I visited a small firm that fits out antenna test rooms, one customer at a time. They need a motorised pan-and-tilt turntable for the bench, with a top plate that also turns, so that an antenna can be aimed, swept and rolled without being taken off. They expect 40 a year, ordered in ones and twos.

- **Load:** 10 kg with its fixture, centred 100 mm above the plate. The unit must not tip when it stands loose.
- **Azimuth:** ±180°, 30°/s, 30 N·m.
- **Elevation:** from straight up to 10° below the horizon, 10°/s, 45 N·m.
- **Plate roll:** ±180°, 30°/s, 10 N·m.
- **Angles:** azimuth and elevation shown on the unit to 0.1°. Every axis returns to within 0.2°. It sweeps four hours a day, and play must not grow with wear.
- **Safety:** a stop button on the unit. After a stop or a mains failure, the load's weight must not move any axis.
- **Fixtures:** these exist already. They have a 30 mm spigot, 4 mm long, and M6 screws, four to a circle, on 100, 160 and 220 mm.
- **Bench:** M10 inserts at 345 × 250 mm, for those who want to bolt it down.
- **Room:** all that the unit swings stays within 420 × 420 mm and 680 mm high in any pose, antenna and plugs aside.
- **Mass:** 40 kg at most, for two people to lift.
- **Supply and data:** 230 V through a standard IEC lead, 400 W at most. Their laptops use a 9-pin RS-232 lead.
- **Place:** dry laboratory, IP20.
- **Service:** their own fitter does it with ordinary tools, and wants bearings and drives he can order from catalogues.

They would pay about €6,000, so our works cost should stay under €4,500. With single orders, neither side wants money tied up before the first unit sells.

# The design

## What 10 kg asks of three axes

I put the plate's face 126 mm above the elevation axis, so the load's centre is 226 mm out. With the arm level it asks 10 × 9.81 × 0.226 = 22 N·m of elevation. The required 45 N·m leaves room for cables and bulky antennas. On a level bench, gravity puts no torque on azimuth. Roll sees gravity only from an off-centre antenna.

| Axis | Reduction | Motor torque needed | Motor | Motor speed |
|---|---|---|---|---|
| Azimuth | 10 × 120/20 = 60 | 30/(60 × 0.85) = 0.59 N·m | 1.2 N·m | 300 rpm |
| Elevation | 60/40 × 90 = 135 | 45/(135 × 0.31) = 1.08 N·m | 3 N·m | 225 rpm |
| Roll | 50 | 10/(50 × 0.9) = 0.22 N·m | 1.2 N·m | 250 rpm |

At these speeds steppers suffice. They cost less than servos, which serves the price.

## Layouts weighed

| Choice | Taken | Set aside, and why |
|---|---|---|
| Elevation support | Two towers | One tower: two bearings, stop arm, wheel, flag and encoder stack on one shaft to about 205 mm out. With a 140 mm deep yoke the corner swings at 217 mm, against a limit of 210 |
| Elevation drive | Worm | 60 mm planetary with motor and brake in line: 150 mm long from the bearing at 71 mm, so it ends at 221 mm, outside the limit. It is also rated 40 N·m, not 45 |
| Azimuth bearing | One crossed roller ring, 15 mm high | Two ball bearings 50 mm apart: more height, and two seats to bore in line |
| Azimuth drive | Pinion beside a large gear | Reducer on the axis: it fills the centre, where the wires must pass |
| Structure | Milled plate | Castings: a pattern to pay for, and the same bores to machine afterwards |

## An arm that swings between the towers

The roll motor hangs in a tail under the arm, where it partly balances the load. The tail's corner swings at √(175² + 40²) = 179.5 mm. The axis stands 189 mm above the yoke floor, which leaves 9.5 mm. A hand caught there would be crushed, and keeping hands out is missed so far. Sheet guards must close off the tail's path; their shape has to be worked out, since the arm's upper corner swings down at the rear and would shear against a guard's edge. The plate's underside also passes the towers' rear corners at 116 − 83 = 33 mm, where a hand needs 100 mm, so that gap must be guarded too. The arm is 100 mm wide in a 106 mm gap.

## A worm that holds, and stays tight

The worm's lead angle is atan(1.25/22.4) = 3.2°. At a friction of 0.11 the friction angle is 6.7°, so the load cannot drive it back. The price is an efficiency of 32%, or 31% with the spur pair. Vibration can undo the lock, so this motor has a power-off brake as well.

To keep play from growing, worm and motor sit on a rocker, pressed upward into the wheel by a spring. At 45 N·m the wheel's tooth force is 45/0.05625 = 800 N, which pushes the worm away with 800 × tan 20° = 291 N. The 280 N spring acts at 49 mm from the pivot and the worm at 32 mm, so it presses with 429 N. The rest covers the rocker's weight and the worm's own torque. The worm should stay seated to about 52 N·m. Above that a guide inside the spring stops the rocker after 0.5 mm.

The wheel overhangs its bearing by 54 mm, and the two trunnion bearings stand 126 mm apart. At 45 N·m the near one takes at most √(800² + 429²) × 180/126 = 1.3 kN plus the arm's weight, which is light work for a 6206, rated 11 kN at rest. Polyurethane-sleeved stops stand 5° beyond the travel. If the motor stalls into one, it sees (3 × 135 × 0.31 + 22)/0.052 = 2.8 kN, and more if the worm runs with less friction. The strength of posts, screws and stop arm under that force has to be worked out.

## Azimuth round a hollow centre

A 120-tooth gear of module 1.5 turns inside the pedestal. At 30 N·m its tooth force is 30/0.09 = 333 N. The drive hangs in an eccentric sleeve that shifts the pinion 0.3 mm either way, enough to set the mesh without matched parts.

A 36-way slip ring sits under the centre tube. A wound loop of leads would be cheaper, but a controller fault past 180° could tear it.

## Roll: a brake where nothing locks

A planetary reducer does not hold by itself. The motor therefore has a 0.5 N·m power-off brake, which holds 0.5 × 50 = 25 N·m at the plate. The spindle runs in two angular-contact bearings set by a locknut. They are 30 × 62 × 16 mm like the trunnion bearings, so one seat size serves all four.

## Made in ones and twos

Nothing needs a mould, die or pattern of its own.

| Pieces | Material | Process | What it asks of the shape |
|---|---|---|---|
| Foot plate, deck, pedestal, yoke floor, uprights, arm block and cap, rocker, gear plate, pivot block, roll plate, gear cover, load plate | 6061-T6 | Milled | Rounded pocket corners; stock thickness for the flat plates |
| Corner posts, cleats | 6061-T6 | Sawn, drilled and tapped; posts relieved on the mill | Posts alike at both ends, so one piece fits four corners |
| Turntable, scale ring, centre tube, sleeve, bearing caps, spacer, spring post | 6061-T6 | Turned | Round, most with a spigot or recess to centre them |
| Panels, hoods, tower walls, bracket, sensor and seal plates, tail flange and end | 5052-H32 | Laser-cut; hoods rolled, bracket bent | Even thickness, simple bends |
| Tail tube | 6063-T6 | Sawn, welded | Stock square tube |
| Azimuth gear | 42CrMo4, tempered | Hobbed | Room for the hob to run out |
| Trunnions, worm shaft, stop posts | C45 | Turned; bearing journals ground | Steps that fall toward the ends |
| Stop arm, limit flag | C45 | Milled | Hub and finger in one |
| Spindle | 303 stainless | Turned, ground | Hub in one with the shaft |
| Spring guide; spring; pointer | C360 brass; spring steel; 301 stainless | Turned; coiled; laser-cut | – |
| Controller board | FR4 | Etched, placed | – |

Bought: motors, reducers, the worm with its matched wheel, the azimuth pinion, the spur pair, bearings, encoders, slip ring, drivers, supplies, switches, displays and the rubber strips under the feet.

## Wires, and what the stop cuts

Mains stays in the box; yoke and arm carry 36 V at most. A slip-ring way bears 2 A, so each lead of the elevation and roll motors takes two. The arm's leads pass through the left trunnion's 17 mm bore and twist with the tilt. The stop button drops the 36 V supply's relay, disables the drivers and lets both brakes fall in.

Encoders read each driven shaft itself, at 360/16,384 = 0.022°.

## Building it and getting back in

1. Stick the rubber strips under the foot plate, and mount posts and electronics on it.
2. Build pedestal, ring, gear and turntable on the bench. Add deck and azimuth drive, then lower the whole onto the posts.
3. Screw on the yoke, and stand the finished arm, its leads tucked inside, between its uprights on a block.
4. Fit trunnions, then bearings and caps from outside.
5. Add stops, wheel and rocker. The spring goes in slack, and a jack screw loads it.
6. Fit sensors, the other leads, hoods, plate and the box's panels.

With the gear cover off, the right hood slides outward for the yearly grease. Slots in the uprights let a puller behind the trunnion bearings.

## Against the brief

| Target | Verdict |
|---|---|
| 10 kg, no tipping | Met: 98 N × (0.226 − 0.145) m = 8 N·m, against about 48 N·m from the unit's weight |
| Azimuth | Met by calculation when bolted down. Loose, bare feet would hold only about 20 N·m, so they stand on rubber strips. At a friction of 0.6 these hold 34 × 9.81 × 0.6 × 0.19 = 38 N·m; that they hold 30 on a real bench is to be tested |
| Elevation, roll | Met by calculation |
| Read-out | Met, with azimuth shown as 0 to 359.9°, since the displays have four digits and no room for a sign before 180.0. Roll shows only on the laptop |
| Return within 0.2° | To be tested. Rocker end play up to 0.07 mm would be 0.07° in elevation, but the pivot's nut takes it up; the roll reducer has 0.08°. Azimuth's teeth are drawn with 0.16 mm of play, or 0.10°; its reducer's must be asked of the maker, and a sixth of it added |
| Four hours a day, play with wear | Elevation to be tested: the rocker follows the wheel, but above about 52 N·m it gives way and play appears. Missed on azimuth, whose mesh the fitter must reset, and on roll, whose reducer can't be adjusted. Azimuth needs a split, sprung gear, and both need strain-wave reducers, since azimuth's planetary one wears too; motor speed, strength, fit and price have to be worked out |
| Holding after a stop | Met by calculation. The worm locks while friction stays above 0.052; vibration can undo that, so elevation has a power-off brake like roll's. It holds 0.5 N·m, where the load could ask 22/135 = 0.16 N·m. It is 14 mm deep, and the spring post leaves 15 mm behind the motor |
| Stop button | Met: it is on the front panel, between the displays. On the rear panel the operator would have to reach round |
| Fixtures, bench, IEC and RS-232 sockets | Met: 30 mm bore, 5 mm deep above the spindle for the 4 mm spigot; four M6 threads each on 100, 160 and 220 mm; 11 mm holes at 345 × 250 mm; C14 inlet and D-sub 9 at the rear |
| 420 × 420 mm | Met: 374 mm, set by the gear cover's swing. The tail guards must clear the tail's radius about the azimuth axis, √(179.5² + 40²) = 184 mm, and stay within 210 |
| 680 mm high | Met: 430 + √(126² + 120²) = 604 mm, with the plate half tilted |
| 40 kg | Met as drawn, on an estimate of 34 kg; guards, split gear and new reducers must fit in the other 6 kg |
| 400 W | To be tested. The supplies could deliver 364 W before their own losses; the axes put out 29 W together |
| IP20 | Met: vents are 4 mm wide, where openings must stay under 12.5 mm |
| Catalogue parts, ordinary tools | Missed in part: bearings, motors, reducers and the worm set are bought, and the pinion and spur pair are stock gears, finished by their maker, so that the fitter can order them. The large azimuth gear is ours; may he order it from us? Pressing on the trunnion bearings takes a C-frame, which isn't drawn yet and must come with each unit |
| €4,500 | Not costed: single-unit prices, with the guards, split gear, strain-wave reducers and C-frame, have to be summed before release. Steppers, one bearing size for trunnions and spindle, and processes without special tooling serve it; the last also ties up no money beforehand |

The antenna's cable hangs outside in a loop, so the controller keeps roll to one turn.

The model that follows doesn't have the guards for tail and plate, the split azimuth gear or the strain-wave reducers yet, and can't be released without them.

design.py (build123d, millimetres) builds the pieces and their assembly, and ends with product, the parts list, where each made piece names the folder of its shop programs. Its other words: bodies: what moves as one, the first standing still; joins: how the copies of a body hold; joints: a tree, each at 0 in the pose drawn; stops: copies that meet at the end of a range; couples: gears, screws, belts and cables; springs: their two ends; cables: drawn only; order: each copy with the way it comes from, and how far; show: about six seconds of the product at work; yearly: how many are made in a year; spec: the ratings, loads, sizes and flows of such a product; drives: what moves each axis; tools: tool points with their payload; unit: two parts of one bought reducer or screw. Part 1 of 3:

FILE: design.py
"""Benchtop antenna test turntable: lower azimuth, elevation and plate roll on a controller box."""

import math
from functools import cache

from build123d import *


def polar(radius, angle):
    return radius * math.cos(math.radians(angle)), radius * math.sin(math.radians(angle))


def circle(diameter, count, start=0):
    return [polar(diameter / 2, start + 360 * k / count) for k in range(count)]


def four(x, y):
    return [(x, y), (-x, y), (-x, -y), (x, -y)]


def about(centre, points):
    return [(centre[0] + x, centre[1] + y) for x, y in points]


# ---------------------------------------------------------------- sizes: shop standards
PITCH = {2: 0.4, 3: 0.5, 4: 0.7, 5: 0.8, 6: 1, 8: 1.25}
CLEAR = {2: 2.4, 3: 3.4, 4: 4.5, 5: 5.5, 6: 6.6, 8: 9}
COUNTERBORE = {4: (8, 4.4), 5: (9.5, 5.4), 6: (11, 6.4)}
COUNTERSINK = {3: 6.8, 4: 9}
CLINCH = {3: 4.2, 4: 5.4}
lead_in = 0.5
fit = 0.04  # comes off every spigot and slip-fitted shaft
tight = 0.01  # bearing journals are ground k5; the outer rings slide in H7 bores, under their shims
under = 0.02  # a pin is pressed into a hole reamed P7, and slides in its partner's H7
dowel_slot = (8, 6 + fit)  # the second dowel of a pair slides in a slot that points at the first, so that their distance is free
edge_break = 0.3  # on the cut edges of plates and panels that a hand meets; hoods and gear cover are tumbled
shim_t = 0.5  # nominal; each DIN 988 shim is chosen in steps of 0.05 to take out the end play
sheet_t = 2

# ---------------------------------------------------------------- sizes: controller box
box_w, box_d, box_front = 310, 310, -165
box_mid, box_rear = box_front + box_d / 2, box_front + box_d
foot_w, foot_t, foot_relief_w, foot_relief = 372, 12, 298, 7  # the relief houses the screw heads
bench_hole, bench_holes = 11, about((0, box_mid), four(172.5, 125))  # M10 bench bolts
foot_strip_t, foot_strip_w, foot_strip_x = 2, (foot_w - foot_relief_w) / 2, (foot_w + foot_relief_w) / 4  # rubber under both lands, counted in foot_t
deck_z, deck_t = 168, 8
panel_t, panel_gap = 3, 1
deck_w, deck_d = box_w - 2 * panel_t, box_d - 2 * panel_t
side_w = deck_d - 0.8
post_leg, post_wall, post_h = 50, 15, deck_z - deck_t - foot_t
post_z = foot_t + post_h / 2
post_edge, post_reach, post_rise = 9, 43, 36
post_waist, post_pad, side_rise = 18, 14, 50  # both legs are waisted, which gives displays and rockers their room
post_ends = [(post_edge, post_edge), (post_reach, post_edge), (post_edge, post_reach)]
post_screws = [p for a, b in post_ends for p in about((0, box_mid), four(deck_w / 2 - a, deck_d / 2 - b))]
panel_screws = about((0, post_z), four(deck_w / 2 - post_edge, post_rise))
side_screws = about((0, post_z), four(deck_d / 2 - post_edge, side_rise))
display_bezel, display_cut, display_window, display_depth = (79, 43), (76, 39), (52, 19), 25
displays = [(-71, 125), (71, 125)]
rocker_bezel, rocker_cut, rocker_depth, rocker_pitch, rocker_z = (25, 31), (22, 28), 30, 50, 63
rockers = [(k * rocker_pitch, rocker_z) for k in range(-2, 3)]  # local/remote, azimuth, elevation, roll, power
lamp_hole, lamp_depth, lamp_z = 8.2, 18, 91
lamps = [(-10, lamp_z), (10, lamp_z), (2 * rocker_pitch, lamp_z)]  # upper limit, lower limit, power
stop_at, stop_hole, stop_depth = (0, 125), 22.3, 40  # between the displays
front_stud, rear_stud, stud_l, stud_flange = (70, 34), (-45, 22), 10, 0.8  # earth studs on the panels' backs

# Rear panel
inlet_at, inlet_cut, inlet_depth = (5, 50), (28, 32), 48  # IEC 60320 C14
serial_at, serial_cut, serial_screws, serial_flange = (5, 122), (20, 11.4), [(-12.5, 0), (12.5, 0)], 0.8  # D-sub 9, mounted from outside
vent_size, vents = (70, 4), [(-65, 35 + 10 * k) for k in range(11)]

# Equipment on the foot plate
supply_at, supply_size, supply_screws = (-117, -10), (30, 215, 115), [(0, -75), (0, 75)]
logic_at, logic_size, logic_screws = (-66, 12), (51, 62.5, 28), [(0, s * 39.1 / 2) for s in (-1, 1)]
driver_size, driver_screws = (34, 100, 75), [(0, -55), (0, 55)]
drivers = [(52 + 36 * k, -48) for k in range(3)]
relay_at, relay_size, relay_screws = (-62, 112), (34, 30, 40), [(-22, 0), (22, 0)]
earths = {  # a screw for each protective lead: its place, and the turn of its lug
    "inlet": ((-10, 40), 0), "front panel": ((30, -120), 180), "rear panel": ((10, 90), 0),
    "deck": ((-30, 60), 0), "motor supply": ((-62, 62), 90), "logic supply": ((-30, 5), 0),
}
earth_screws, deck_earth = [spot for spot, _ in earths.values()], (-4, 88)
spot_face_d, spot_face_h, washer_t, lug_t = 12, 0.3, 0.5, 1  # the spot faces stay bare, and a toothed washer bites under each lug
ear_t = 3
board_at, board_size, board_t, board_lift = (-35, -72), (120, 80), 1.6, 10
board_screws = four(56, 36) + [(0, 22), (0, -22)]
board_plugs = {  # keyed JST sockets, a series or pin count of its own for each pin-out: centre on the board, turn
    "remote": (-44, -34, 0), "azimuth jog": (-32, -34, 0), "elevation jog": (-20, -34, 0), "roll jog": (-8, -34, 0),
    "upper lamp": (3, -34, 0), "lower lamp": (13, -34, 0), "power lamp": (23, -34, 0), "displays": (36, -34, 0), "stop": (47, -34, 0),
    "azimuth driver": (54, -20, 90), "elevation driver": (54, -4, 90), "roll driver": (54, 12, 90), "motor rail": (54, 26, 90),
    "supply": (-46, 34, 0), "relay": (-36, 34, 0), "serial": (-15, 34, 0),
    "home": (-3, 34, 0), "encoder": (11, 34, 0), "slip ring": (33, 34, 0),
}

# ---------------------------------------------------------------- sizes: motors and reducers
motor_side, motor_flange, motor_pilot, motor_shaft, motor_shaft_l, motor_flat = 57, 5, 38.1, 8, 24, 3.5  # NEMA 23
motor_screws = four(47.14 / 2, 47.14 / 2)
short_motor, plug_out = 56, 35
long_motor, long_motor_side = 88, 60  # NEMA 24, with the same pilot and screws
brake_l, brake_disc_d, brake_disc_t, brake_disc_at = 14, 40, 4, 2  # spring-applied, on the rear shafts of the elevation and roll motors
reducer_side, reducer_pilot, reducer_shaft, reducer_shaft_l = 60, 40, 14, 35  # 60 mm planetary frame
reducer_screws, input_screw_z = circle(52, 4, 45), 15
azimuth_reducer, azimuth_reducer_l, roll_reducer, roll_reducer_l = 10, 68, 50, 80
small_key, small_key_at, small_key_sunk, small_keyway = (5, 5, 20), 22, 3, 9.3  # DIN 6885 on 14

# ---------------------------------------------------------------- sizes: azimuth
pedestal_w, pedestal_h, pedestal_clip = 216, 48, 32
pedestal_z = deck_z + pedestal_h
gear_room_d, gear_room_h, pinion_room_d, pedestal_boss_d, pedestal_roof = 190, 22, 40, 132, 5
corner_screws = four(72, 90)[2:]  # sunk in the top, beside the scale ring
pedestal_screws, pedestal_dowels = four(101, 20) + four(20, 101)[:2], [(100, -38), (-100, 38)]
pedestal_well, pedestal_wells = 22, four(91, 62)[1:] + [(-62, 91)]
roller_bore, roller_d, roller_w, roller_shoulder = 55, 120, 15, 93  # crossed roller ring RU85
roller_seat = roller_d + 0.05
roller_inner_screws, roller_outer_screws = circle(65, 8, 22.5), circle(105, 8, 22.5)
pointer_w, pointer_foot, pointer_h, pointer_tip, pointer_z = 7, 10, 22, 1.2, 207

# Azimuth drive, centre tube, encoder and slip ring
azimuth_module, gear_teeth, pinion_teeth, backlash = 1.5, 120, 20, 0.08
mesh_angle = 45
pinion_at = polar(azimuth_module * (gear_teeth + pinion_teeth) / 2, mesh_angle)
gear_z, gear_w, gear_web, gear_bore, gear_recess = deck_z + 4, 10, 5, 50, 152
gear_window, gear_windows, home_at = 30, circle(118, 10), (-82, 0)
gear_outside = [(azimuth_module * (gear_teeth + 2), 0, gear_w)]
gear_inside = [(gear_recess, 0, gear_w - gear_web), (gear_bore, gear_w - gear_web, gear_w)]
pinion_z, pinion_hub, pinion_l, pinion_screw = deck_z - 10, 13, 27, 9
pinion_outside = [(25, 0, pinion_hub), (azimuth_module * (pinion_teeth + 2), pinion_hub, pinion_l)]
pinion_inside = [(reducer_shaft, 0, pinion_l)]
sleeve_d, sleeve_t, sleeve_boss_d, sleeve_boss_h, sleeve_throw = 98, 8, 70, 4, 1.5  # its slots give 0.3 each way
sleeve_z, sleeve_seat = deck_z - deck_t - sleeve_t, sleeve_boss_h + 0.5
sleeve_slot_r, sleeve_slot_span, sleeve_slot_angles = 42, 24, (90, 180, 270)
sleeve_at = about(pinion_at, [polar(sleeve_throw, mesh_angle - 90)])[0]
sleeve_screws = about(sleeve_at, [polar(sleeve_slot_r, mesh_angle + a) for a in sleeve_slot_angles])
deck_bore, deck_pinion_bore = 40, 38
deck_reliefs = [((0, -134), (190, 42)), ((-128, -10), (34, 190)), ((128, -42), (34, 126)), ((-62, 68), (54, 60)), ((-66, -60), (54, 44)), ((66, -60), (54, 44))]
hollow_d, hollow_bore = 25, 17  # centre tube and left trunnion
tube_z, tube_hub, tube_l, tube_screw = gear_z + gear_w, pedestal_h - roller_w - 4 - gear_w, 69, 4
tube_outside = [(hollow_d - fit, -tube_l, -gear_web), (gear_bore - fit, -gear_web, 0), (76, 0, tube_hub), (roller_bore - fit, tube_hub, tube_hub + 5)]
tube_mouth_d, tube_mouth_l = 19, 11  # the slip ring's rotor stands free in it, and a pin in its slot takes it round
tube_inside = [(tube_mouth_d, -tube_l, tube_mouth_l - tube_l), (hollow_bore, tube_mouth_l - tube_l, tube_hub + 5)]
encoder_d, encoder_l, encoder_ears, encoder_plug = 76, 26, 88, (14, 12, 14)
tether_t, tether_h, tether_w, tether_pad = 0.5, 3, 6, 1  # the encoder rides on its shaft; this leaf only keeps its case from turning
encoder_turn = -45  # the azimuth encoder's plug points out between the legs of the slip ring bracket
encoder_screws, deck_encoder_screws = circle(encoder_ears, 2), circle(encoder_ears, 2, encoder_turn)
encoder_screw_z = encoder_l + 4.5
bracket_w, bracket_span, bracket_h, bracket_foot, bracket_bore = 46, 88, 54, 20, 24
bracket_screws, slip_screws = four(13, 57), four(12, 20)
slip_flange_d, slip_flange_t, slip_d, slip_l, slip_rotor_d, slip_rotor_l = 56, 4, 36, 72, 17, 16
slip_slot_w, slip_slot_floor, slip_slot_l = 3.6, 5.5, 9
slip_z = deck_z - deck_t - bracket_h
sensor_l = 40  # M8 x 1 proximity switches

# Turntable and scale ring
yoke_z = pedestal_z + 10
table_d, table_rim, table_step_d, table_t, table_spigot_d, table_spigot_h, table_bore = 208, 4, 190, 9, 52, 2, 44
table_drop, table_seat = yoke_z - pedestal_z, table_spigot_h + 0.5
table_outside = [(roller_bore - fit, -table_drop - 5, -table_drop), (78, -table_drop, -table_t), (table_step_d - 0.1, -table_t, -table_rim),
                 (table_d - 0.2, -table_rim, 0), (table_spigot_d - fit, 0, table_spigot_h)]
table_inside = [(table_bore, -table_drop - 5, table_spigot_h)]
scale_d, scale_screws, scale_dowel = 212, circle(198, 12, 15), circle(198, 1, -90)
scale_outside = [(scale_d, 0, table_t)]
scale_inside = [(table_step_d, 0, table_t - table_rim), (table_d, table_t - table_rim, table_t)]
tick_step, tick_long_step, tick_h, tick_long_h, tick_d, tick_depth = 2, 10, 4.5, 7, 1.5, 0.25  # as fine as the smallest end mill cuts them

# ---------------------------------------------------------------- sizes: yoke
yoke_w, yoke_d, floor_t, tower_gap, tower_top, tower_r = 328, 140, 15, 106, 495, 30
floor_z = yoke_z + floor_t
axis_z = 430
tower_w, tower_up, tower_down = (yoke_w - tower_gap) / 2, tower_top - axis_z, axis_z - floor_z
floor_screws, floor_screw_sink, floor_dowel = four(38, 58) + four(82, 30), 3, [(0, 45)]
channel_w, channel_h, riser_from, riser_to = 16, 12, 75, 104  # cable way
floor_pocket, floor_pocket_x, floor_pocket_h = (36, 76), 128, 11
upright_t, upright_skin, hood_play = 20, 3, 0.5
upright_x = tower_gap / 2 + upright_t
upright_lip, upright_lip_d = 1.8, 59  # stops the outer ring, 0.2 short of where the shims set it
puller_slots = (78, 14)  # let a puller's claws in behind the bearing
upright_screws, upright_dowels, upright_dowel_depth = (-56, -22, 22, 56), (-39, 39), 11
upright_pocket, upright_pocket_y, upper_pocket, upper_pocket_y = (120, 64), -137, (120, 42), -68
hood_screws = (-150, 10)  # at the rear
cleat_size, cleat_screws, cleat_side_screws = (12, 100, 14), (-40, 40), (-22, 22)
cleat_x = yoke_w / 2 - sheet_t - cleat_size[0] / 2
cover_w, cover_h, cover_proud, cover_clip, cover_wall, cover_flange, cover_z = 108, 145, 22, 18, 2.5, 3, 359.5
cover_x, cover_r, cover_screws = tower_gap / 2 + tower_w / 2, 4, four(48, 66.5)
notch_from, notch_to, notch_l, pad_ramp = -132, -12, 88, 8  # under the cover

# Elevation bearings and trunnions
big_bearing, locknut_l = (30, 62, 16), 9  # 6206 and 7206; KMK
trunnion_d, trunnion_flange, trunnion_sunk, trunnion_shoulder = 58, 8, 6, 11  # 3 of room for the claws between flange and bearing
trunnion_screws, trunnion_dowel = circle(46, 4, 45), [(23, 0)]
cap_d, cap_t, cap_spigot, cap_bore, cap_screws = 88, 5, 2 - shim_t, 50, circle(76, 4, 45)
cap_outside, cap_inside = [(big_bearing[1] - fit, -cap_spigot, 0), (cap_d, 0, cap_t)], [(cap_bore, -cap_spigot, cap_t)]
tilt, overrun, switch_lead = 100, 5, 2  # elevation +90 to -10; hard stops and switches lie beyond
right_turn, left_turn = 90 + tilt / 2, 90 - tilt / 2
wheel_seat, big_key, big_key_at, big_key_sunk, big_keyway = 28, (8, 7, 50), 53, 4, 17.3  # DIN 6885 on 28
journal_end = trunnion_shoulder + big_bearing[2]
stop_hub_l, stop_arm_t, wheel_l = 23, 10, 30
wheel_end = journal_end + stop_hub_l + wheel_l
trunnion_root = [(trunnion_d - fit, 0, trunnion_flange), (36, trunnion_flange, trunnion_shoulder), (big_bearing[0] + tight, trunnion_shoulder, journal_end - 0.5)]
right_thread = (25, 1.5, wheel_end + 1.5, wheel_end + 10)  # M25 x 1.5 for locknut KMK 5
right_outside = trunnion_root + [(wheel_seat - fit, journal_end - 0.5, wheel_end - 1.5), (22.5, wheel_end - 1.5, right_thread[2]), (25, *right_thread[2:])]
right_inside = [(14, 0, right_thread[3])]
left_l, left_flat, left_flat_l = 92, 11.7, 10
left_outside, left_inside = trunnion_root + [(hollow_d - fit, journal_end - 0.5, left_l)], [(hollow_bore, 0, left_l)]
stop_nose_d, stop_nose_l = 39, 1.5  # bears on the inner ring only
stop_arm_hub, stop_arm_w, stop_arm_l, stop_r, buffer_d, buffer_l = 46, 16, 58, 55, 20, 14
stop_post_d, stop_post_l = 14, 23
stop_post_outside = [(20, 0, stop_post_l - buffer_l), (stop_post_d, stop_post_l - buffer_l, stop_post_l)]
stop_post_inside = [(CLEAR[8], 0, stop_post_l)]
stop_angle = tilt / 2 + overrun + math.degrees(math.asin((stop_arm_w + buffer_d) / 2 / stop_r))
stop_posts = [polar(stop_r, 90 + s * stop_angle) for s in (1, -1)]
flag_hub, flag_l, flag_t, flag_w, flag_r, flag_screw = 40, 18, 3, 10, 56, 10.5
switch_r, switch_angle = 52, tilt / 2 + switch_lead + 6
limit_switches = [polar(switch_r, 90 + s * switch_angle) for s in (1, -1)]
standoff_l, standoffs = 20, about((0, -12), four(57, 22))
sensor_plate_size, sensor_plate_t, sensor_plate_bore = (128, 84), 5, 34
junction_y, junction_size, junction_screws = -97, (72, 22, 32), [(-42, 0), (42, 0)]

# Worm drive on its sprung rocker (X outward, Y up and Z forward from the worm's middle)
# Worm and wheel are a matched set to GB/T 10085: the worm hardened and ground, the wheel throated, so that they touch along lines.
# They run in synthetic worm-gear grease with PTFE, renewed yearly with the right hood off; the flanks bear 190 MPa at 45 N m and 250 at 75.
worm_module, wheel_teeth, worm_pitch_d, worm_centres, wheel_w = 1.25, 90, 22.4, 67.5, 14
worm_lead, worm_depth, flank_slope = math.pi * worm_module, 2.25 * worm_module, math.tan(math.radians(20))
worm_play = 0.02  # the thread fills the wheel's gaps but for the grease film
wheel_d, wheel_hub_d, wheel_rim_bore, wheel_web = 117.5, 46, 100, 6
wheel_window, wheel_windows = 20, circle(73, 8, 22.5)
worm_thread, worm_bore, worm_hub_d, worm_hub_l, worm_pin = 32, 14, 19, 10, 4
worm_pin_z = (worm_thread + worm_hub_l) / 2
collar_gap = 0.5  # the cross pin alone places the worm along its shaft
collar_z = -worm_thread / 2 - collar_gap
worm_bearing, worm_bearing_sunk, worm_shoulder = (12, 28, 8), 2 + shim_t, 23  # 7001
rocker_from, rocker_to, rocker_h, rocker_front, rocker_rear, rocker_gap, rocker_spine = -41, 30, 38, 58, -45, 66, 18
fork_chamfer = 3  # keeps the cheeks clear of the wheel's tips, also as the rocker follows the wear
ear_from, ear_l, rocker_ear_t, spring_at = 4, 20, 10, (17, -55)
pivot_x, pivot_d, pivot_l = -32, 10, 110  # the shoulder is shorter than the fork, so that its nut draws the fork up to the bushes' flanges
bush_d, bush_l, bush_flange_d, bush_flange_t = 13, 10, 16, 1.5  # ISO 2795
pivot_shim = (bush_d, 19)  # one is captive under each flange, chosen to the measured fork for 0.02 to 0.07 of end play, which the pivot's nut takes up
worm_end, worm_seat, worm_flat = 85, 10, 4.5
worm_front = rocker_front + worm_bearing_sunk - shim_t
shaft_outside = [(worm_bearing[0] + tight, -rocker_gap / 2 - worm_bearing[2], -rocker_gap / 2), (18, -rocker_gap / 2, collar_z),
                 (worm_bore - fit / 2, collar_z, worm_front - worm_bearing[2]),
                 (worm_bearing[0] + tight, worm_front - worm_bearing[2], 67), (worm_seat - fit, 67, worm_end)]
spur_module, spur_small, spur_large, spur_hub, spur_l = 1, 40, 60, 9, 18
spur_z, motor_drop = worm_end - spur_l, spur_module * (spur_small + spur_large) / 2
small_spur_outside, small_spur_inside = [(20, 0, spur_hub), (spur_module * (spur_small + 2), spur_hub, spur_l)], [(motor_shaft, 0, spur_l)]
large_spur_outside, large_spur_inside = [(22, 0, spur_hub), (spur_module * (spur_large + 2), spur_hub, spur_l)], [(worm_seat, 0, spur_l)]
worm_flat_z = spur_z + 1
gear_plate_t, gear_plate_screws = 8, four(20, 12.5)
knuckle_w, knuckle_h, knuckle_flange_w, knuckle_flange_t, knuckle_screws = 20, 22, 46, 8, four(22, 17)
spring_wire, spring_d, spring_coils, spring_free, spring_fitted = 3, 18, 6, 40, 33  # 280 N: keeps both flanks in touch up to 52 N m
spring_gap = 0.5  # the rocker's retreat under an overload: the jack screw is turned down until the guide meets the post, and back by this
guide_d, guide_head, guide_dimple_d, guide_dimple, post_spigot, jack_l = 11, 5, 8.5, 2, 2, 35
rocker_swing = round(math.degrees(spring_gap / (spring_at[0] - pivot_x + guide_d / 2)), 2)
guide_outside = [(guide_d, post_spigot + spring_gap - spring_fitted, 0), (spring_d, 0, guide_head)]
spring_room = post_spigot + spring_free + guide_head + 1  # under the ear: spring and guide go in at their free length
worm_z = axis_z - worm_centres
spring_post_l = worm_z - rocker_h / 2 - spring_room - floor_z
spring_post_outside, spring_post_thread = [(20, 0, spring_post_l), (11.5, spring_post_l, spring_post_l + post_spigot)], 14

# ---------------------------------------------------------------- sizes: arm, heights from the elevation axis
arm_w, arm_bottom, arm_top = 100, -37, 75
trunnion_x = arm_w / 2 - trunnion_sunk
worm_x = trunnion_x + wheel_end - wheel_w / 2
spring_post_at = (worm_x + spring_at[0], -spring_at[1])
arm_pocket, arm_pocket_r, arm_plate_z, arm_room_d, arm_room_z, arm_shoulder_d = (72, 82), 7, -11, 68, 14, 56
arm_groove_w, arm_groove_x, arm_groove_z, arm_cable_bore = 14, -41, 0, 18
lower_bearing_z, arm_cap_spigot = 17, 3 - shim_t
upper_bearing_end = arm_top - arm_cap_spigot - shim_t
upper_bearing_z = upper_bearing_end - big_bearing[2]
arm_spacer_l = upper_bearing_z - lower_bearing_z - big_bearing[2]
arm_spacer_outside, arm_spacer_inside = [(big_bearing[1] - 0.2, 0, arm_spacer_l)], [(54, 0, arm_spacer_l)]
wing_t, crown_w, crown_h, wing_screws, crown_screws = 8, 70, 20, four(43, 42), four(30, 42)
seal, seal_plate_bore = (40, 55, 7), 44
clip_size, clip_at = (7, 7, 8), (-46.5, 77)  # takes the antenna's loop of cable and leads it off forward, away from the hood
roll_plate_t, roll_plate_screws, roll_notch_x, roll_seat, roll_plate_bore = 8, four(28, 34), -31, 3.5, 22
head_size, head_y, head_screws, head_plug = (30, 16, 3), 23, [(-9, 3), (9, 3)], (8, 6, 8)  # the roll encoder's read head
code_ring, code_gap = (25, 44, 6), 0.5  # its magnetic ring
code_ring_z = arm_plate_z + head_size[2] + code_gap
access_d = 7  # in the rear face, for the key of the spindle's second set screw
tail_w, tail_wall, tail_r, tail_bottom = 80, 2, 3, -175
tail_l = arm_bottom - tail_bottom - 2 * sheet_t
tail_screws = four(45.5, 45.5) + circle(91, 4)
plate_z, plate_d, plate_t, plate_bore, plate_turn = 546, 240, 10, 30, -30
hub_d, hub_h, hub_spigot, hub_screws, hub_dowel = 58, 17, 5, circle(44, 6), [polar(22, 30)]

# Spindle below its hub
spindle_top, spindle_bottom, spindle_socket = plate_z - axis_z, -9, 28
socket_d, socket_screw_z, socket_turn = 28, 2.5, 180
socket_screws = [(1, 0), (0, -1)]  # one set screw bears on the key and faces the cable bore, the other on the shaft
spindle_thread = (30, 1.5, 7, lower_bearing_z - 2)  # M30 x 1.5 for locknut KMK 6
spindle_outside = [(code_ring[0] - fit, spindle_bottom, code_ring_z + code_ring[2]), (socket_d, code_ring_z + code_ring[2], spindle_thread[2]),
                   (30, *spindle_thread[2:]), (27.5, spindle_thread[3], lower_bearing_z + 1),
                   (big_bearing[0] + tight, lower_bearing_z + 1, upper_bearing_end), (seal[0], upper_bearing_end, spindle_top - hub_h),
                   (hub_d, spindle_top - hub_h, spindle_top), (plate_bore - fit, spindle_top, spindle_top + hub_spigot)]
spindle_inside, spindle_bore = [(reducer_shaft, spindle_bottom, spindle_top + hub_spigot)], 20

# Load plate
plate_opening, plate_openings = 15, circle(144, 2) + circle(210, 2)
plate_slot_w, plate_slot_radii, plate_slot_span = 14, (72, 100), 60
plate_threads = [p for d in (100, 160, 220) for p in circle(d, 4, 45)]


# ---------------------------------------------------------------- features
UP, DOWN = (Align.CENTER, Align.CENTER, Align.MIN), (Align.CENTER, Align.CENTER, Align.MAX)


def facing(way, points):
    """Places whose Z points out of a face."""
    return [Plane(p, z_dir=way).location for p in points]


def on_top(points, z):
    return [Pos(x, y, z) for x, y in points]


def on_bottom(points, z):
    return [Pos(x, y, z) * Rot(180, 0, 0) for x, y in points]


def drill(places, d, depth):
    with Locations(*places):
        Cylinder(d / 2, depth, align=DOWN, mode=Mode.SUBTRACT)


def tap(places, m, depth):
    """A thread, with its core hole two pitches deeper."""
    drill(places, m, depth)
    drill(places, m - PITCH[m], depth + 2 * PITCH[m])


def counterbore(places, m, depth, sink=None):
    drill(places, CLEAR[m], depth)
    drill(places, COUNTERBORE[m][0], sink or COUNTERBORE[m][1])


def countersink(places, m, depth):
    drill(places, CLEAR[m], depth)
    with Locations(*places):
        Cone(CLEAR[m] / 2, COUNTERSINK[m] / 2, (COUNTERSINK[m] - CLEAR[m]) / 2, align=DOWN, mode=Mode.SUBTRACT)


def seat(places, d, depth):
    """A bore that fits, with its lead-in."""
    drill(places, d, depth)
    with Locations(*places):
        Cone(d / 2, d / 2 + lead_in, lead_in, align=DOWN, mode=Mode.SUBTRACT)


def slot_outline(place, grow=0):
    with BuildSketch(Plane(place)) as slot:
        SlotOverall(*[size + 2 * grow for size in dowel_slot])
    return slot.sketch


def slot_seat(place, depth):
    """A dowel's slot along the place's X, with its lead-in."""
    extrude(slot_outline(place), -depth, mode=Mode.SUBTRACT)
    extrude(slot_outline(place, lead_in), -lead_in, taper=45, mode=Mode.SUBTRACT)


def keyway(width, reach, z0, z1):
    with Locations((0, 0, z0)):
        Box(reach, width, z1 - z0, align=(Align.MIN, Align.CENTER, Align.MIN), mode=Mode.SUBTRACT)


def keyseat(key, at, floor):
    with BuildSketch(Plane.YZ.offset(floor)) as slot:
        with Locations((0, at)):
            SlotOverall(key[2], key[0], rotation=90)
    return slot.sketch


def profile(steps, inside=False):
    """(radius, z) along a turned face given as (diameter, from, to), every outer corner chamfered."""
    way, points = -1 if inside else 1, []
    for k, (d, z0, z1) in enumerate(steps):
        drops = [way * (d - steps[j][0]) / 2 if 0 <= j < len(steps) else 2 * lead_in for j in (k - 1, k + 1)]
        a, b = [min(lead_in, drop / 2, (z1 - z0) / 3) if drop > 0 else 0 for drop in drops]
        points += [(d / 2 - way * a, z0), (d / 2, z0 + a)] if a else [(d / 2, z0)]
        points += [(d / 2, z1 - b), (d / 2 - way * b, z1)] if b else [(d / 2, z1)]
    return points


def half_section(outside, inside=None):
    back = profile(inside, True)[::-1] if inside else [(0, outside[-1][2]), (0, outside[0][1])]
    with BuildSketch(Plane.XZ) as section:
        Polygon(*profile(outside), *back, align=None)
    return section.sketch


def teeth_outline(module, teeth, z=0):
    """20 degree involute teeth, one of them on +X."""
    pitch, alpha = module * teeth / 2, math.radians(20)
    base, root, tip = pitch * math.cos(alpha), pitch - 1.25 * module, pitch + module
    start, edges = max(base, root), []

    def flank(r, side, k):
        roll = math.acos(min(base / r, 1))
        half = math.pi / 2 / teeth - backlash / 2 / pitch - math.tan(roll) + roll + math.tan(alpha) - alpha
        return *polar(r, 360 * k / teeth + side * math.degrees(half)), z

    radii = (start, (start + pitch) / 2 + 0.3 * module, tip)
    for k in range(teeth):
        edges += [Edge.make_three_point_arc(*[flank(r, side, k) for r in radii]) for side in (-1, 1)]
        edges += [Edge.make_line(flank(tip, -1, k), flank(tip, 1, k)), Edge.make_line(flank(root, 1, k), flank(root, -1, k + 1))]
        edges += [Edge.make_line(flank(root, side, k), flank(start, side, k)) for side in (-1, 1) if root < base]
    return Face(Wire(edges))


def bore_section(inside):
    with BuildSketch(Plane.XZ) as section:
        Polygon((0, inside[0][1]), *profile(inside, True), (0, inside[-1][2]), align=None)
    return section.sketch


def hub_section(outside):
    """A gear's hub, which runs on into the toothed part."""
    d, z0, z1 = outside[0]
    return half_section([(d, z0, z1 + 1)])


def plain(w, h, r=0, at=((0, 0),), z=0):
    """Rectangles with rounded corners."""
    with BuildSketch(Plane.XY.offset(z)) as outline:
        with Locations(*at):
            RectangleRounded(w, h, r) if r else Rectangle(w, h)
    return outline.sketch


def clipped(w, h, clip, r=0, z=0):
    """A rectangle with its corners cut off."""
    with BuildSketch(Plane.XY.offset(z)) as outline:
        Rectangle(w, h)
        chamfer(outline.vertices(), clip)
        if r:
            fillet(outline.vertices(), r)
    return outline.sketch


def arc_slots(radii, angles, span, width):
    with BuildSketch() as slots:
        for radius in radii:
            for angle in angles:
                SlotArc(Edge.make_circle(radius, start_angle=angle - span / 2, end_angle=angle + span / 2), width)
    return slots.sketch


def turned(outside, inside=None):
    with BuildPart() as part:
        revolve(half_section(outside, inside), Axis.Z)
    return part.part


# ---------------------------------------------------------------- controller box
def foot_outline():
    return plain(foot_w, box_d, 2, [(0, box_mid)], foot_strip_t)


def make_foot_plate():
    with BuildPart() as part:
        extrude(foot_outline(), foot_t - foot_strip_t)
        extrude(plain(foot_relief_w, box_d, at=[(0, box_mid)]), foot_relief, mode=Mode.SUBTRACT)
        drill(on_top(bench_holes, foot_t), bench_hole, foot_t)
        drill(on_top(post_screws, foot_t), CLEAR[5], foot_t)
        drill(on_top(about(supply_at, supply_screws), foot_t), CLEAR[4], foot_t)
        drill(on_top(about(logic_at, logic_screws), foot_t), CLEAR[3], foot_t)
        tap(on_top([p for at in drivers for p in about(at, driver_screws)] + about(relay_at, relay_screws) + earth_screws, foot_t), 4, foot_t)
        drill(on_top(earth_screws, foot_t), spot_face_d, spot_face_h)
        tap(on_top(about(board_at, board_screws), foot_t), 3, foot_t)
    return part.part


def make_foot_strip():
    """Bought cut to size; it keeps the loose unit from turning on the bench."""
    with BuildPart() as part:
        extrude(plain(foot_strip_w, box_d, 2), foot_strip_t)
        drill(on_top([(x - foot_strip_x, y - box_mid) for x, y in bench_holes if x > 0], foot_strip_t), bench_hole, foot_strip_t)
    return part.part


def make_corner_post():
    """The same at both ends, so that it serves upside down in the mirrored corners."""
    with BuildPart() as part:
        with BuildSketch():
            Rectangle(post_leg, post_wall, align=Align.MIN)
            Rectangle(post_wall, post_leg, align=Align.MIN)
        extrude(amount=post_h / 2, both=True)
        with Locations((post_waist, 0, 0)):
            Box(post_leg, post_wall, post_h - 2 * post_pad, align=(Align.MIN, Align.MIN, Align.CENTER), mode=Mode.SUBTRACT)
        with Locations((0, post_waist, 0)):
            Box(post_wall, post_leg, post_h - 2 * post_pad, align=(Align.MIN, Align.MIN, Align.CENTER), mode=Mode.SUBTRACT)
        tap(on_top(post_ends, post_h / 2) + on_bottom(post_ends, -post_h / 2), 5, post_pad)
        tap(facing((0, -1, 0), [(post_edge, 0, z) for z in (post_rise, -post_rise)]), 4, 9)
        tap(facing((-1, 0, 0), [(0, post_edge, z) for z in (side_rise, -side_rise)]), 4, 9)
    return part.part


def deck_outline():
    return plain(deck_w, deck_d, at=[(0, box_mid)])


def deck_pockets():
    with BuildSketch() as pockets:
        for at, size in deck_reliefs:
            with Locations(at):
                RectangleRounded(*size, 10)
    return pockets.sketch


deck_slot = Plane((*pedestal_dowels[1], deck_t), (*pedestal_dowels[0], 0), (0, 0, 1)).location


def make_deck():
    with BuildPart() as part:
        extrude(deck_outline(), deck_t)
        drill(on_bottom(post_screws, 0), CLEAR[5], deck_t)
        drill(on_bottom(pedestal_screws, 0), CLEAR[6], deck_t)
        seat(on_top(pedestal_dowels[:1], deck_t), 6, deck_t)
        slot_seat(deck_slot, deck_t)
        drill(on_bottom([(0, 0)], 0), deck_bore, deck_t)
        extrude(deck_pockets(), deck_t / 2, mode=Mode.SUBTRACT)
        seat(on_bottom([sleeve_at], 0), sleeve_boss_d, sleeve_seat)
        drill(on_bottom([sleeve_at], 0), deck_pinion_bore, deck_t)
        tap(on_bottom(sleeve_screws, 0), 5, deck_t)
        tap(on_bottom(corner_screws, 0), 6, deck_t)
        tap(on_bottom(bracket_screws + [deck_earth], 0), 4, deck_t)
        drill(on_bottom([deck_earth], 0), spot_face_d, spot_face_h)
        tap(on_bottom(deck_encoder_screws, 0), 3, deck_t)
        drill(on_bottom([home_at], 0), 8, deck_t)  # M8 x 1 for the home switch
    return part.part


def panel_outline(width):
    return plain(width, deck_z - foot_t - panel_gap, at=[(0, (deck_z + foot_t + panel_gap) / 2)])


def make_front_panel():
    with BuildPart() as part:
        extrude(panel_outline(box_w), panel_t)
        extrude(plain(*display_cut, at=displays), panel_t, mode=Mode.SUBTRACT)
        extrude(plain(*rocker_cut, at=rockers), panel_t, mode=Mode.SUBTRACT)
        drill(on_top(lamps, panel_t), lamp_hole, panel_t)
        drill(on_top([stop_at], panel_t), stop_hole, panel_t)
        countersink(on_top(panel_screws, panel_t), 4, panel_t)
    return part.part


def vent_slots():
    with BuildSketch() as slots:
        with Locations(*vents):
            SlotOverall(*vent_size)
    return slots.sketch


def make_rear_panel():
    with BuildPart() as part:
        extrude(panel_outline(box_w), panel_t)
        with BuildSketch():
            with Locations(inlet_at):
                Rectangle(*inlet_cut)
            with Locations(serial_at):
                RectangleRounded(*serial_cut, 3)
                SlotCenterToCenter(2 * serial_screws[1][0], 3.2)
        extrude(amount=panel_t, mode=Mode.SUBTRACT)
        extrude(vent_slots(), panel_t, mode=Mode.SUBTRACT)
        countersink(on_top(panel_screws, panel_t), 4, panel_t)
    return part.part


def make_side_panel():
    with BuildPart() as part:
        extrude(panel_outline(side_w), panel_t)
        countersink(on_top(side_screws, panel_t), 4, panel_t)
    return part.part


def make_controller_board():
    with BuildPart() as part:
        extrude(plain(*board_size), board_t)
        drill(on_top(board_screws, board_t), 3.2, board_t)
    return part.part


# ---------------------------------------------------------------- azimuth
def pedestal_outline():
    return clipped(pedestal_w, pedestal_w, pedestal_clip)


def gear_room():
    with BuildSketch() as room:
        Circle(gear_room_d / 2)
        with Locations(pinion_at):
            Circle(pinion_room_d / 2)
    return room.sketch


def pedestal_hollow():
    with BuildSketch() as hollow:
        Circle(gear_room_d / 2 - 1)
        Circle(pedestal_boss_d / 2, mode=Mode.SUBTRACT)
    return hollow.sketch


def make_pedestal():
    with BuildPart() as part:
        extrude(pedestal_outline(), pedestal_h)
        extrude(gear_room(), gear_room_h, mode=Mode.SUBTRACT)
        extrude(pedestal_hollow(), pedestal_h - pedestal_roof, mode=Mode.SUBTRACT)
        drill(on_bottom(pedestal_wells, 0), pedestal_well, pedestal_h - pedestal_roof)
        seat(on_top([(0, 0)], pedestal_h), roller_seat, roller_w)
        drill(on_top([(0, 0)], pedestal_h), roller_shoulder, pedestal_h)
        tap(on_top(roller_outer_screws, pedestal_h - roller_w), 5, pedestal_h)
        tap(on_bottom(pedestal_screws, 0), 6, 14)
        counterbore(on_top(corner_screws, pedestal_h), 6, pedestal_h)
        seat(on_bottom(pedestal_dowels, 0), 6 - under, 10)
        tap(facing((0, -1, 0), [(0, -pedestal_w / 2, pointer_z - deck_z)]), 2, 5)
    return part.part


def make_pointer():
    with BuildPart() as part:
        with BuildSketch():
            Rectangle(pointer_w, pointer_foot)
            with Locations((0, pointer_foot / 2)):
                Polygon((-2, 0), (2, 0), (pointer_tip / 2, pointer_h - pointer_foot), (-pointer_tip / 2, pointer_h - pointer_foot), align=None)
        extrude(amount=sheet_t)
        drill(on_top([(0, 0)], sheet_t), CLEAR[2], sheet_t)
    return part.part


def make_azimuth_gear():
    with BuildPart() as part:
        extrude(teeth_outline(azimuth_module, gear_teeth), gear_w, dir=(0, 0, 1))
        revolve(bore_section(gear_inside), Axis.Z, mode=Mode.SUBTRACT)
        drill(on_top(gear_windows, gear_w), gear_window, gear_w)
        drill(on_top(roller_inner_screws, gear_w), CLEAR[5], gear_w)
        tap(on_top([home_at], gear_w), 4, gear_w)
    return part.part


def make_azimuth_pinion():
    """A stock gear, finished by its maker."""
    with BuildPart() as part:
        extrude(teeth_outline(azimuth_module, pinion_teeth, pinion_hub), pinion_l - pinion_hub, dir=(0, 0, 1))
        revolve(hub_section(pinion_outside), Axis.Z)
        revolve(bore_section(pinion_inside), Axis.Z, mode=Mode.SUBTRACT)
        keyway(small_key[0], small_keyway, 0, pinion_l)
        drill(facing((0, 1, 0), [(0, pinion_outside[0][0] / 2, pinion_screw)]), 4, pinion_outside[0][0] / 2)
    return part.part


sleeve_outside = [(sleeve_d, 0, sleeve_t), (sleeve_boss_d - fit, sleeve_t, sleeve_t + sleeve_boss_h)]
sleeve_bore_at = (0, sleeve_throw)


def sleeve_slots():
    return arc_slots([sleeve_slot_r], sleeve_slot_angles, sleeve_slot_span, CLEAR[5])


def make_eccentric_sleeve():
    """Turned in the deck, it moves the pinion into mesh."""
    height = sleeve_t + sleeve_boss_h
    with BuildPart() as part:
        revolve(half_section(sleeve_outside), Axis.Z)
        seat(on_bottom([sleeve_bore_at], 0), reducer_pilot, height)
        counterbore(on_top(about(sleeve_bore_at, reducer_screws), height), 5, height)
        extrude(sleeve_slots(), sleeve_t, dir=(0, 0, 1), mode=Mode.SUBTRACT)
    return part.part


def make_centre_tube():
    with BuildPart() as part:
        revolve(half_section(tube_outside, tube_inside), Axis.Z)
        drill(on_top(roller_inner_screws, tube_hub), CLEAR[5], tube_hub)
        drill(facing((0, 1, 0), [(0, hollow_d / 2, tube_screw - tube_l)]), 3, hollow_d / 2)
    return part.part


def make_slip_ring_bracket():
    inner, outer = bracket_span / 2, bracket_span / 2 + sheet_t
    with BuildPart() as part:
        with BuildSketch(Plane.YZ) as hat:
            Polygon((0, 0), (outer, 0), (outer, bracket_h - sheet_t), (outer + bracket_foot, bracket_h - sheet_t), (outer + bracket_foot, bracket_h),
                    (inner, bracket_h), (inner, sheet_t), (0, sheet_t), align=None)
            for corners, radius in (([(inner, sheet_t), (outer, bracket_h - sheet_t)], sheet_t), ([(outer, 0), (inner, bracket_h)], 2 * sheet_t)):
                fillet([v for v in hat.vertices() if (round(v.X), round(v.Y)) in corners], radius)
            mirror(about=Plane.YZ)
        extrude(amount=bracket_w / 2, both=True)
        drill(on_top([(0, 0)], sheet_t), bracket_bore, sheet_t)
        drill(on_top(slip_screws, sheet_t), CLINCH[3], sheet_t)
        drill(on_top(bracket_screws, bracket_h), CLEAR[4], sheet_t)
    return part.part


def make_turntable():
    with BuildPart() as part:
        revolve(half_section(table_outside, table_inside), Axis.Z)
        counterbore(on_top(roller_inner_screws, 0), 5, table_drop)
        tap(on_top(floor_screws, 0), 6, table_t)
        seat(on_top(floor_dowel, 0), 6 - under, table_t)
        countersink(on_top(scale_screws, 0), 3, table_rim)
        seat(on_top(scale_dowel, 0), 3 - under, table_rim)
    return part.part


tick_r = scale_d / 2 + tick_d / 2 - tick_depth


def make_scale_ring():
    with BuildPart() as part:
        revolve(half_section(scale_outside, scale_inside), Axis.Z)
        tap(on_bottom(scale_screws, 0), 3, table_t - table_rim)
        drill(on_bottom(scale_dowel, 0), 3, table_t - table_rim)
        drill(on_bottom([polar(tick_r, a) for a in range(0, 360, tick_step) if a % tick_long_step], 0), tick_d, tick_h)
        drill(on_bottom([polar(tick_r, a) for a in range(0, 360, tick_long_step)], 0), tick_d, tick_long_h)
    return part.part


# ---------------------------------------------------------------- yoke
upright_feet = [(s * (upright_x - upright_t / 2), y) for s in (1, -1) for y in upright_screws]
upright_pins = [(s * (upright_x - upright_t / 2), y) for s in (1, -1) for y in upright_dowels]
cleat_feet = [(s * cleat_x, y) for s in (1, -1) for y in cleat_screws]


def floor_channel():
    return plain(2 * riser_to, channel_w, 7)


def floor_risers():
    return plain(riser_to - riser_from, channel_w, 7, [(s * (riser_to + riser_from) / 2, 0) for s in (1, -1)])


def floor_pockets():
    return plain(*floor_pocket, 8, [(floor_pocket_x, 0), (-floor_pocket_x, 0)])


def make_yoke_floor():
    with BuildPart() as part:
        extrude(plain(yoke_w, yoke_d), floor_t)
        seat(on_bottom([(0, 0)], 0), table_spigot_d, table_seat)
        extrude(floor_channel(), channel_h, mode=Mode.SUBTRACT)
        extrude(floor_risers(), floor_t, mode=Mode.SUBTRACT)
        extrude(floor_pockets(), floor_pocket_h, mode=Mode.SUBTRACT)
        counterbore(on_top(floor_screws, floor_t), 6, floor_t, floor_screw_sink)
        counterbore(on_bottom(upright_feet + [spring_post_at], 0), 6, floor_t)
        seat(on_top(upright_pins, floor_t), 6 - under, floor_t)
        seat(on_bottom(floor_dowel, 0), 6, 9)
        tap(on_top(cleat_feet, floor_t), 4, 9)
    return part.part


def tower_outline(inset=sheet_t, pad=False, drop=0):
    """A tower from the side, about the elevation axis; the pad fills the right hood's notch, and drop lowers the top."""
    with BuildSketch() as outline:
        with Locations((0, -tower_down)):
            Rectangle(yoke_d - 2 * inset, tower_down + tower_up - inset - drop, align=(Align.CENTER, Align.MIN))
        fillet(outline.vertices().group_by(Axis.Y)[-1], tower_r - inset)
        if pad:
            x, low, high = -yoke_d / 2, notch_from + 0.5, notch_to - 0.5
            Polygon((x + inset, low), (x + inset, high), (x, high - pad_ramp), (x, low + pad_ramp), align=None)
    return outline.sketch


def upright_pockets(left):
    with BuildSketch(Plane.XY.offset(upright_skin)) as pockets:
        for size, y in [(upright_pocket, upright_pocket_y), (upper_pocket, upper_pocket_y)][:2 if left else 1]:
            with Locations((0, y)):
                RectangleRounded(*size, 10)
    return pockets.sketch


def claw_slots():
    with BuildSketch() as slots:
        SlotOverall(*puller_slots, rotation=90)
    return slots.sketch


def upright_pin_places(left):
    """The round hole lies at the front of both uprights, the slot at the rear."""
    return [Plane((x, -tower_down, upright_t / 2), (1, 0, 0), (0, -1, 0)).location for x in upright_dowels[::-1 if left else 1]]


def upright(left):
    """Z runs outward from the face toward the arm."""
    rear, edge = -1 if left else 1, yoke_d / 2 - sheet_t
    hole, slot = upright_pin_places(left)
    with BuildPart() as part:
        extrude(tower_outline(pad=not left, drop=hood_play), upright_t)
        extrude(upright_pockets(left), upright_t, mode=Mode.SUBTRACT)
        seat(on_top([(0, 0)], upright_t), big_bearing[1], upright_t - upright_lip)
        drill(on_top([(0, 0)], upright_t), upright_lip_d, upright_t)
        extrude(claw_slots(), upright_t, mode=Mode.SUBTRACT)
        tap(on_top(cap_screws, upright_t), 4, 9)
        tap(facing((0, -1, 0), [(x, -tower_down, upright_t / 2) for x in upright_screws]), 6, 14)
        seat([hole], 6, upright_dowel_depth + 1)
        slot_seat(slot, upright_dowel_depth)
        tap(facing((rear, 0, 0), [(rear * edge, y, upright_t / 2) for y in hood_screws]), 4, 8)
        if left:
            tap(on_top(standoffs + about((0, junction_y), junction_screws), upright_t), 4, 10)
        else:
            tap(on_top(stop_posts, upright_t), 8, 14.5)
            tap(on_top(about((0, -worm_centres), knuckle_screws), upright_t), 5, 10)
            tap(facing((-1, 0, 0), [(-edge, cover_z - axis_z + y, tower_w / 2 + x) for x, y in cover_screws if x < 0]), 4, 8.5)
    return part.part


def make_left_upright():
    return upright(True)


def make_right_upright():
    return upright(False)


def hood(left):
    rear = -1 if left else 1
    with BuildPart() as part:
        extrude(tower_outline(0), tower_w)
        extrude(tower_outline(), tower_w, mode=Mode.SUBTRACT)
        drill(facing((rear, 0, 0), [(rear * yoke_d / 2, y, upright_t / 2) for y in hood_screws]), CLEAR[4], sheet_t)
        if not left:
            with Locations((-yoke_d / 2, notch_from, 0)):
                Box(sheet_t, notch_to - notch_from, notch_l, align=Align.MIN, mode=Mode.SUBTRACT)
            for x, y in cover_screws:  # the outer two take clinch nuts
                drill(facing((-1, 0, 0), [(-yoke_d / 2, cover_z - axis_z + y, tower_w / 2 + x)]), CLEAR[4] if x < 0 else CLINCH[4], sheet_t)
    return part.part


def make_left_hood():
    return hood(True)


def make_right_hood():
    return hood(False)


wall_screws = [(x, cleat_size[2] / 2 - tower_down) for x in cleat_side_screws]


def make_tower_wall():
    with BuildPart() as part:
        extrude(tower_outline(), sheet_t)
        drill(on_top(wall_screws, sheet_t), CLEAR[4], sheet_t)
    return part.part


def make_cleat():
    w, length, h = cleat_size
    with BuildPart() as part:
        extrude(plain(w, length), h)
        drill(on_top([(0, y) for y in cleat_screws], h), CLEAR[4], h)
        tap(facing((1, 0, 0), [(w / 2, y, h / 2) for y in cleat_side_screws]), 4, w)
    return part.part


def cover_body():
    return clipped(cover_w, cover_h, cover_clip)


def cover_room():
    return clipped(cover_w - 2 * cover_wall, cover_h - 2 * cover_wall, cover_clip - 1, 7)


def make_gear_cover():
    with BuildPart() as part:
        extrude(plain(cover_w, cover_h, cover_r), cover_flange)
        extrude(cover_body(), cover_proud)
        extrude(cover_room(), cover_proud - cover_wall, mode=Mode.SUBTRACT)
        drill(on_top(cover_screws, cover_flange), CLEAR[4], cover_flange)
    return part.part


# ---------------------------------------------------------------- elevation
def trunnion_holes(turn):
    """Screws and dowel stand square to the arm, while the key lies on X."""
    counterbore([Rot(0, 0, -turn) * p for p in on_top(trunnion_screws, trunnion_flange)], 5, trunnion_flange)
    seat([Rot(0, 0, -turn) * p for p in on_bottom(trunnion_dowel, 0)], 6 - under, trunnion_flange)


def make_right_trunnion():
    with BuildPart() as part:
        revolve(half_section(right_outside, right_inside), Axis.Z)
        trunnion_holes(right_turn)
        extrude(keyseat(big_key, big_key_at, wheel_seat / 2 - big_key_sunk), big_key[1], mode=Mode.SUBTRACT)
    return part.part


def make_left_trunnion():
    with BuildPart() as part:
        revolve(half_section(left_outside, left_inside), Axis.Z)
        trunnion_holes(0)
        with Locations((0, -left_flat, journal_end + flag_screw)):
            Box(hollow_d, 2, left_flat_l, align=(Align.CENTER, Align.MAX, Align.CENTER), mode=Mode.SUBTRACT)
    return part.part


def make_bearing_cap():
    with BuildPart() as part:
        revolve(half_section(cap_outside, cap_inside), Axis.Z)
        drill(on_top(cap_screws, cap_t), CLEAR[4], cap_t)
    return part.part


def finger(hub, width, reach):
    with BuildSketch() as outline:
        Circle(hub / 2)
        Rectangle(reach, width, align=(Align.MIN, Align.CENTER))
        fillet(outline.vertices().filter_by(lambda v: 0 < v.X < hub / 2 and abs(v.Y) > 1), 6.5)
        fillet(outline.vertices().group_by(Axis.X)[-1], 2)
    return outline.sketch


def make_stop_arm():
    with BuildPart() as part:
        Cylinder(stop_nose_d / 2, stop_nose_l, align=UP)
        with Locations((0, 0, stop_nose_l)):
            Cylinder(stop_arm_hub / 2, stop_hub_l - stop_nose_l, align=UP)
        extrude(Pos(0, 0, stop_hub_l - stop_arm_t) * finger(stop_arm_hub, stop_arm_w, stop_arm_l), stop_arm_t)
        seat(on_bottom([(0, 0)], 0), wheel_seat, stop_hub_l)
        keyway(big_key[0], big_keyway, 0, stop_hub_l)
    return part.part


def make_stop_post():
    return turned(stop_post_outside, stop_post_inside)


def make_worm_shaft():
    with BuildPart() as part:
        revolve(half_section(shaft_outside), Axis.Z)
        drill(facing((0, 1, 0), [(0, worm_bore / 2, worm_pin_z)]), worm_pin - under, worm_bore)
        with Locations((0, worm_flat, worm_flat_z)):
            Box(worm_seat, 2, spur_l, align=(Align.CENTER, Align.MIN, Align.MIN), mode=Mode.SUBTRACT)
    return part.part


def spur(teeth, outside, inside):
    """A stock gear, finished by its maker."""
    with BuildPart() as part:
        extrude(teeth_outline(spur_module, teeth, spur_hub), spur_l - spur_hub, dir=(0, 0, 1))
        revolve(hub_section(outside), Axis.Z)
        revolve(bore_section(inside), Axis.Z, mode=Mode.SUBTRACT)
        drill(facing((0, 1, 0), [(0, outside[0][0] / 2, spur_hub / 2)]), 4, outside[0][0] / 2)
    return part.part


def make_motor_gear():
    return spur(spur_small, small_spur_outside, small_spur_inside)


def make_worm_gear():
    return spur(spur_large, large_spur_outside, large_spur_inside)


def rocker_fork():
    """The room between the cheeks, which runs out past their ends."""
    with BuildSketch() as fork:
        with Locations((rocker_spine, 0)):
            RectangleRounded(rocker_spine - rocker_from + 15, rocker_gap, 8.5, align=(Align.MAX, Align.CENTER))
    return fork.sketch


def rocker_outline(ear):
    """From above, in the plane of X and Z."""
    with BuildSketch(Plane.XZ) as outline:
        with Locations((rocker_from, rocker_rear)):
            Rectangle(rocker_to - rocker_from, rocker_front - rocker_rear, align=Align.MIN)
        add(rocker_fork(), mode=Mode.SUBTRACT)
        if ear:
            with Locations((ear_from, rocker_rear)):
                Rectangle(rocker_to - ear_from, ear_l, align=(Align.MIN, Align.MAX))
            fillet(outline.vertices().sort_by_distance((ear_from, rocker_rear, 0))[0], 8.5)
    return outline.sketch

def make_worm_rocker():
    with BuildPart() as part:
        extrude(rocker_outline(False), rocker_h / 2, both=True)
        top = part.edges().group_by(Axis.Y)[-1]
        chamfer(top.filter_by_position(Axis.Z, -rocker_gap / 2 - 1, rocker_gap / 2 + 1).filter_by_position(Axis.X, rocker_from, rocker_spine + 1), fork_chamfer)
        extrude(Pos(0, -rocker_h / 2, 0) * rocker_outline(True), rocker_ear_t, dir=(0, 1, 0))
        seat(on_top([(0, 0)], rocker_front), worm_bearing[1], rocker_front + rocker_gap / 2 + worm_bearing[2])
        drill(on_top([(0, 0)], rocker_front), worm_shoulder, rocker_front - rocker_rear + 0.5)
        seat(on_top([(pivot_x, 0)], rocker_front), pivot_d, rocker_front - rocker_rear)
        tap(on_top(gear_plate_screws, rocker_front), 4, 10)
        drill(facing((0, 1, 0), [(spring_at[0], rocker_ear_t - rocker_h / 2, spring_at[1])]), 8, rocker_ear_t)  # M8 for the jack screw
    return part.part


def gear_plate_outline():
    half, low = long_motor_side / 2, -motor_drop - long_motor_side / 2
    with BuildSketch() as outline:
        Polygon((-half, low), (rocker_to, low), (rocker_to, rocker_h / 2), (rocker_from, rocker_h / 2), (rocker_from, -rocker_h / 2), align=None)
        fillet(outline.vertices(), 4)
    return outline.sketch


def make_gear_plate():
    """Carries the motor, and holds the worm's front bearing in."""
    with BuildPart() as part:
        extrude(gear_plate_outline(), gear_plate_t)
        seat(on_bottom([(0, 0)], 0), worm_bearing[1], worm_bearing_sunk)
        drill(on_bottom([(0, 0)], 0), worm_shoulder, gear_plate_t)
        seat(on_bottom([(0, -motor_drop)], 0), motor_pilot, gear_plate_t)
        seat(on_bottom([(pivot_x, 0)], 0), pivot_d, gear_plate_t)
        tap(on_bottom(about((0, -motor_drop), motor_screws), 0), 4, gear_plate_t)
        counterbore(on_top(gear_plate_screws, gear_plate_t), 4, gear_plate_t)
    return part.part


knuckle_l, knuckle_bore, knuckle_pin = rocker_gap - 2 * (bush_flange_t + shim_t) - fit, bush_d - under, worm_x + pivot_x - upright_x


def make_pivot_block():
    with BuildPart() as part:
        extrude(plain(knuckle_l, knuckle_flange_w), knuckle_flange_t)
        extrude(plain(knuckle_l, knuckle_w), knuckle_h)
        drill(on_top(knuckle_screws, knuckle_flange_t), CLEAR[5], knuckle_flange_t)
        for s in (1, -1):
            seat(facing((s, 0, 0), [(s * knuckle_l / 2, 0, knuckle_pin)]), knuckle_bore, knuckle_l)
    return part.part


def make_spring_post():
    with BuildPart() as part:
        revolve(half_section(spring_post_outside), Axis.Z)
        tap(on_bottom([(0, 0)], 0), 6, spring_post_thread)
    return part.part


def make_spring_guide():
    """Its head sits on the spring and takes the jack screw's tip; its shank is the rocker's stop."""
    with BuildPart() as part:
        revolve(half_section(guide_outside), Axis.Z)
        drill(on_top([(0, 0)], guide_head), guide_dimple_d, guide_dimple)
    return part.part


def make_rocker_spring():
    with BuildPart() as part:
        Cylinder(spring_d / 2, spring_fitted, align=UP)
        drill(on_top([(0, 0)], spring_fitted), spring_d - 2 * spring_wire, spring_fitted)
    return part.part


def flag_outline():
    return Rot(0, 0, left_turn) * finger(flag_hub, flag_w, flag_r)


def make_limit_flag():
    with BuildPart() as part:
        Cylinder(flag_hub / 2, flag_l, align=UP)
        extrude(Pos(0, 0, flag_l - flag_t) * flag_outline(), flag_t)
        seat(on_bottom([(0, 0)], 0), hollow_d, flag_l)
        drill(facing((0, -1, 0), [(0, -flag_hub / 2, flag_screw)]), 5, flag_hub / 2)
    return part.part


def make_sensor_plate():
    with BuildPart() as part:
        extrude(plain(*sensor_plate_size, 6), sensor_plate_t)
        drill(on_top([(0, 0)], sensor_plate_t), sensor_plate_bore, sensor_plate_t)
        drill(on_top(standoffs, sensor_plate_t), CLEAR[4], sensor_plate_t)
        tap(on_top(encoder_screws, sensor_plate_t), 3, sensor_plate_t)
        drill(on_top(limit_switches, sensor_plate_t), 8, sensor_plate_t)  # M8 x 1
    return part.part


# ---------------------------------------------------------------- arm and roll
def arm_groove():
    return plain(24, arm_groove_w, 5.5, [(arm_groove_x + 12, 0)], arm_bottom)


def make_arm_block():
    with BuildPart() as part:
        extrude(plain(arm_w, arm_w, z=arm_bottom), arm_top - arm_bottom)
        extrude(plain(*arm_pocket, arm_pocket_r, z=arm_bottom), arm_plate_z - arm_bottom, mode=Mode.SUBTRACT)
        extrude(arm_groove(), arm_groove_z - arm_bottom, mode=Mode.SUBTRACT)
        drill(on_bottom([(0, 0)], arm_bottom), arm_room_d, arm_room_z - arm_bottom)
        drill(on_top([(0, 0)], arm_top), arm_shoulder_d, arm_top)
        seat(on_top([(0, 0)], arm_top), big_bearing[1], arm_top - lower_bearing_z)
        tap(on_top(wing_screws, arm_top), 5, 10)
        tap(on_bottom(roll_plate_screws, arm_plate_z), 4, 10)
        tap(on_bottom(tail_screws, arm_bottom), 3, 7.5)
        for side in (Plane.YZ.location, Rot(0, 0, 180) * Plane.YZ.location):
            seat([side * Pos(0, 0, arm_w / 2)], trunnion_d, trunnion_sunk)
            tap([side * p for p in on_top(trunnion_screws, trunnion_x)], 5, 9)
            seat([side * p for p in on_top(trunnion_dowel, trunnion_x)], 6, 8)
        drill(facing((-1, 0, 0), [(-trunnion_x, 0, 0)]), arm_cable_bore, trunnion_x)
        drill(facing((0, 1, 0), [(0, arm_w / 2, socket_screw_z)]), access_d, arm_w / 2)
    return part.part


def make_arm_cap():
    with BuildPart() as part:
        extrude(plain(arm_w, arm_w), wing_t)
        extrude(plain(crown_w, arm_w), crown_h)
        revolve(half_section([(big_bearing[1] - fit, -arm_cap_spigot, 1)]), Axis.Z)
        drill(on_top([(0, 0)], crown_h), cap_bore, crown_h + arm_cap_spigot)
        seat(on_top([(0, 0)], crown_h), seal[1], seal[2])  # shaft seal DIN 3760
        drill(on_top(wing_screws, wing_t), CLEAR[5], wing_t)
        tap(on_top(crown_screws, crown_h), 4, 9)
    return part.part


def make_seal_plate():
    with BuildPart() as part:
        extrude(plain(crown_w, arm_w), panel_t)
        drill(on_top([(0, 0)], panel_t), seal_plate_bore, panel_t)
        drill(on_top(crown_screws, panel_t), CLEAR[4], panel_t)
    return part.part


def make_bearing_spacer():
    return turned(arm_spacer_outside, arm_spacer_inside)
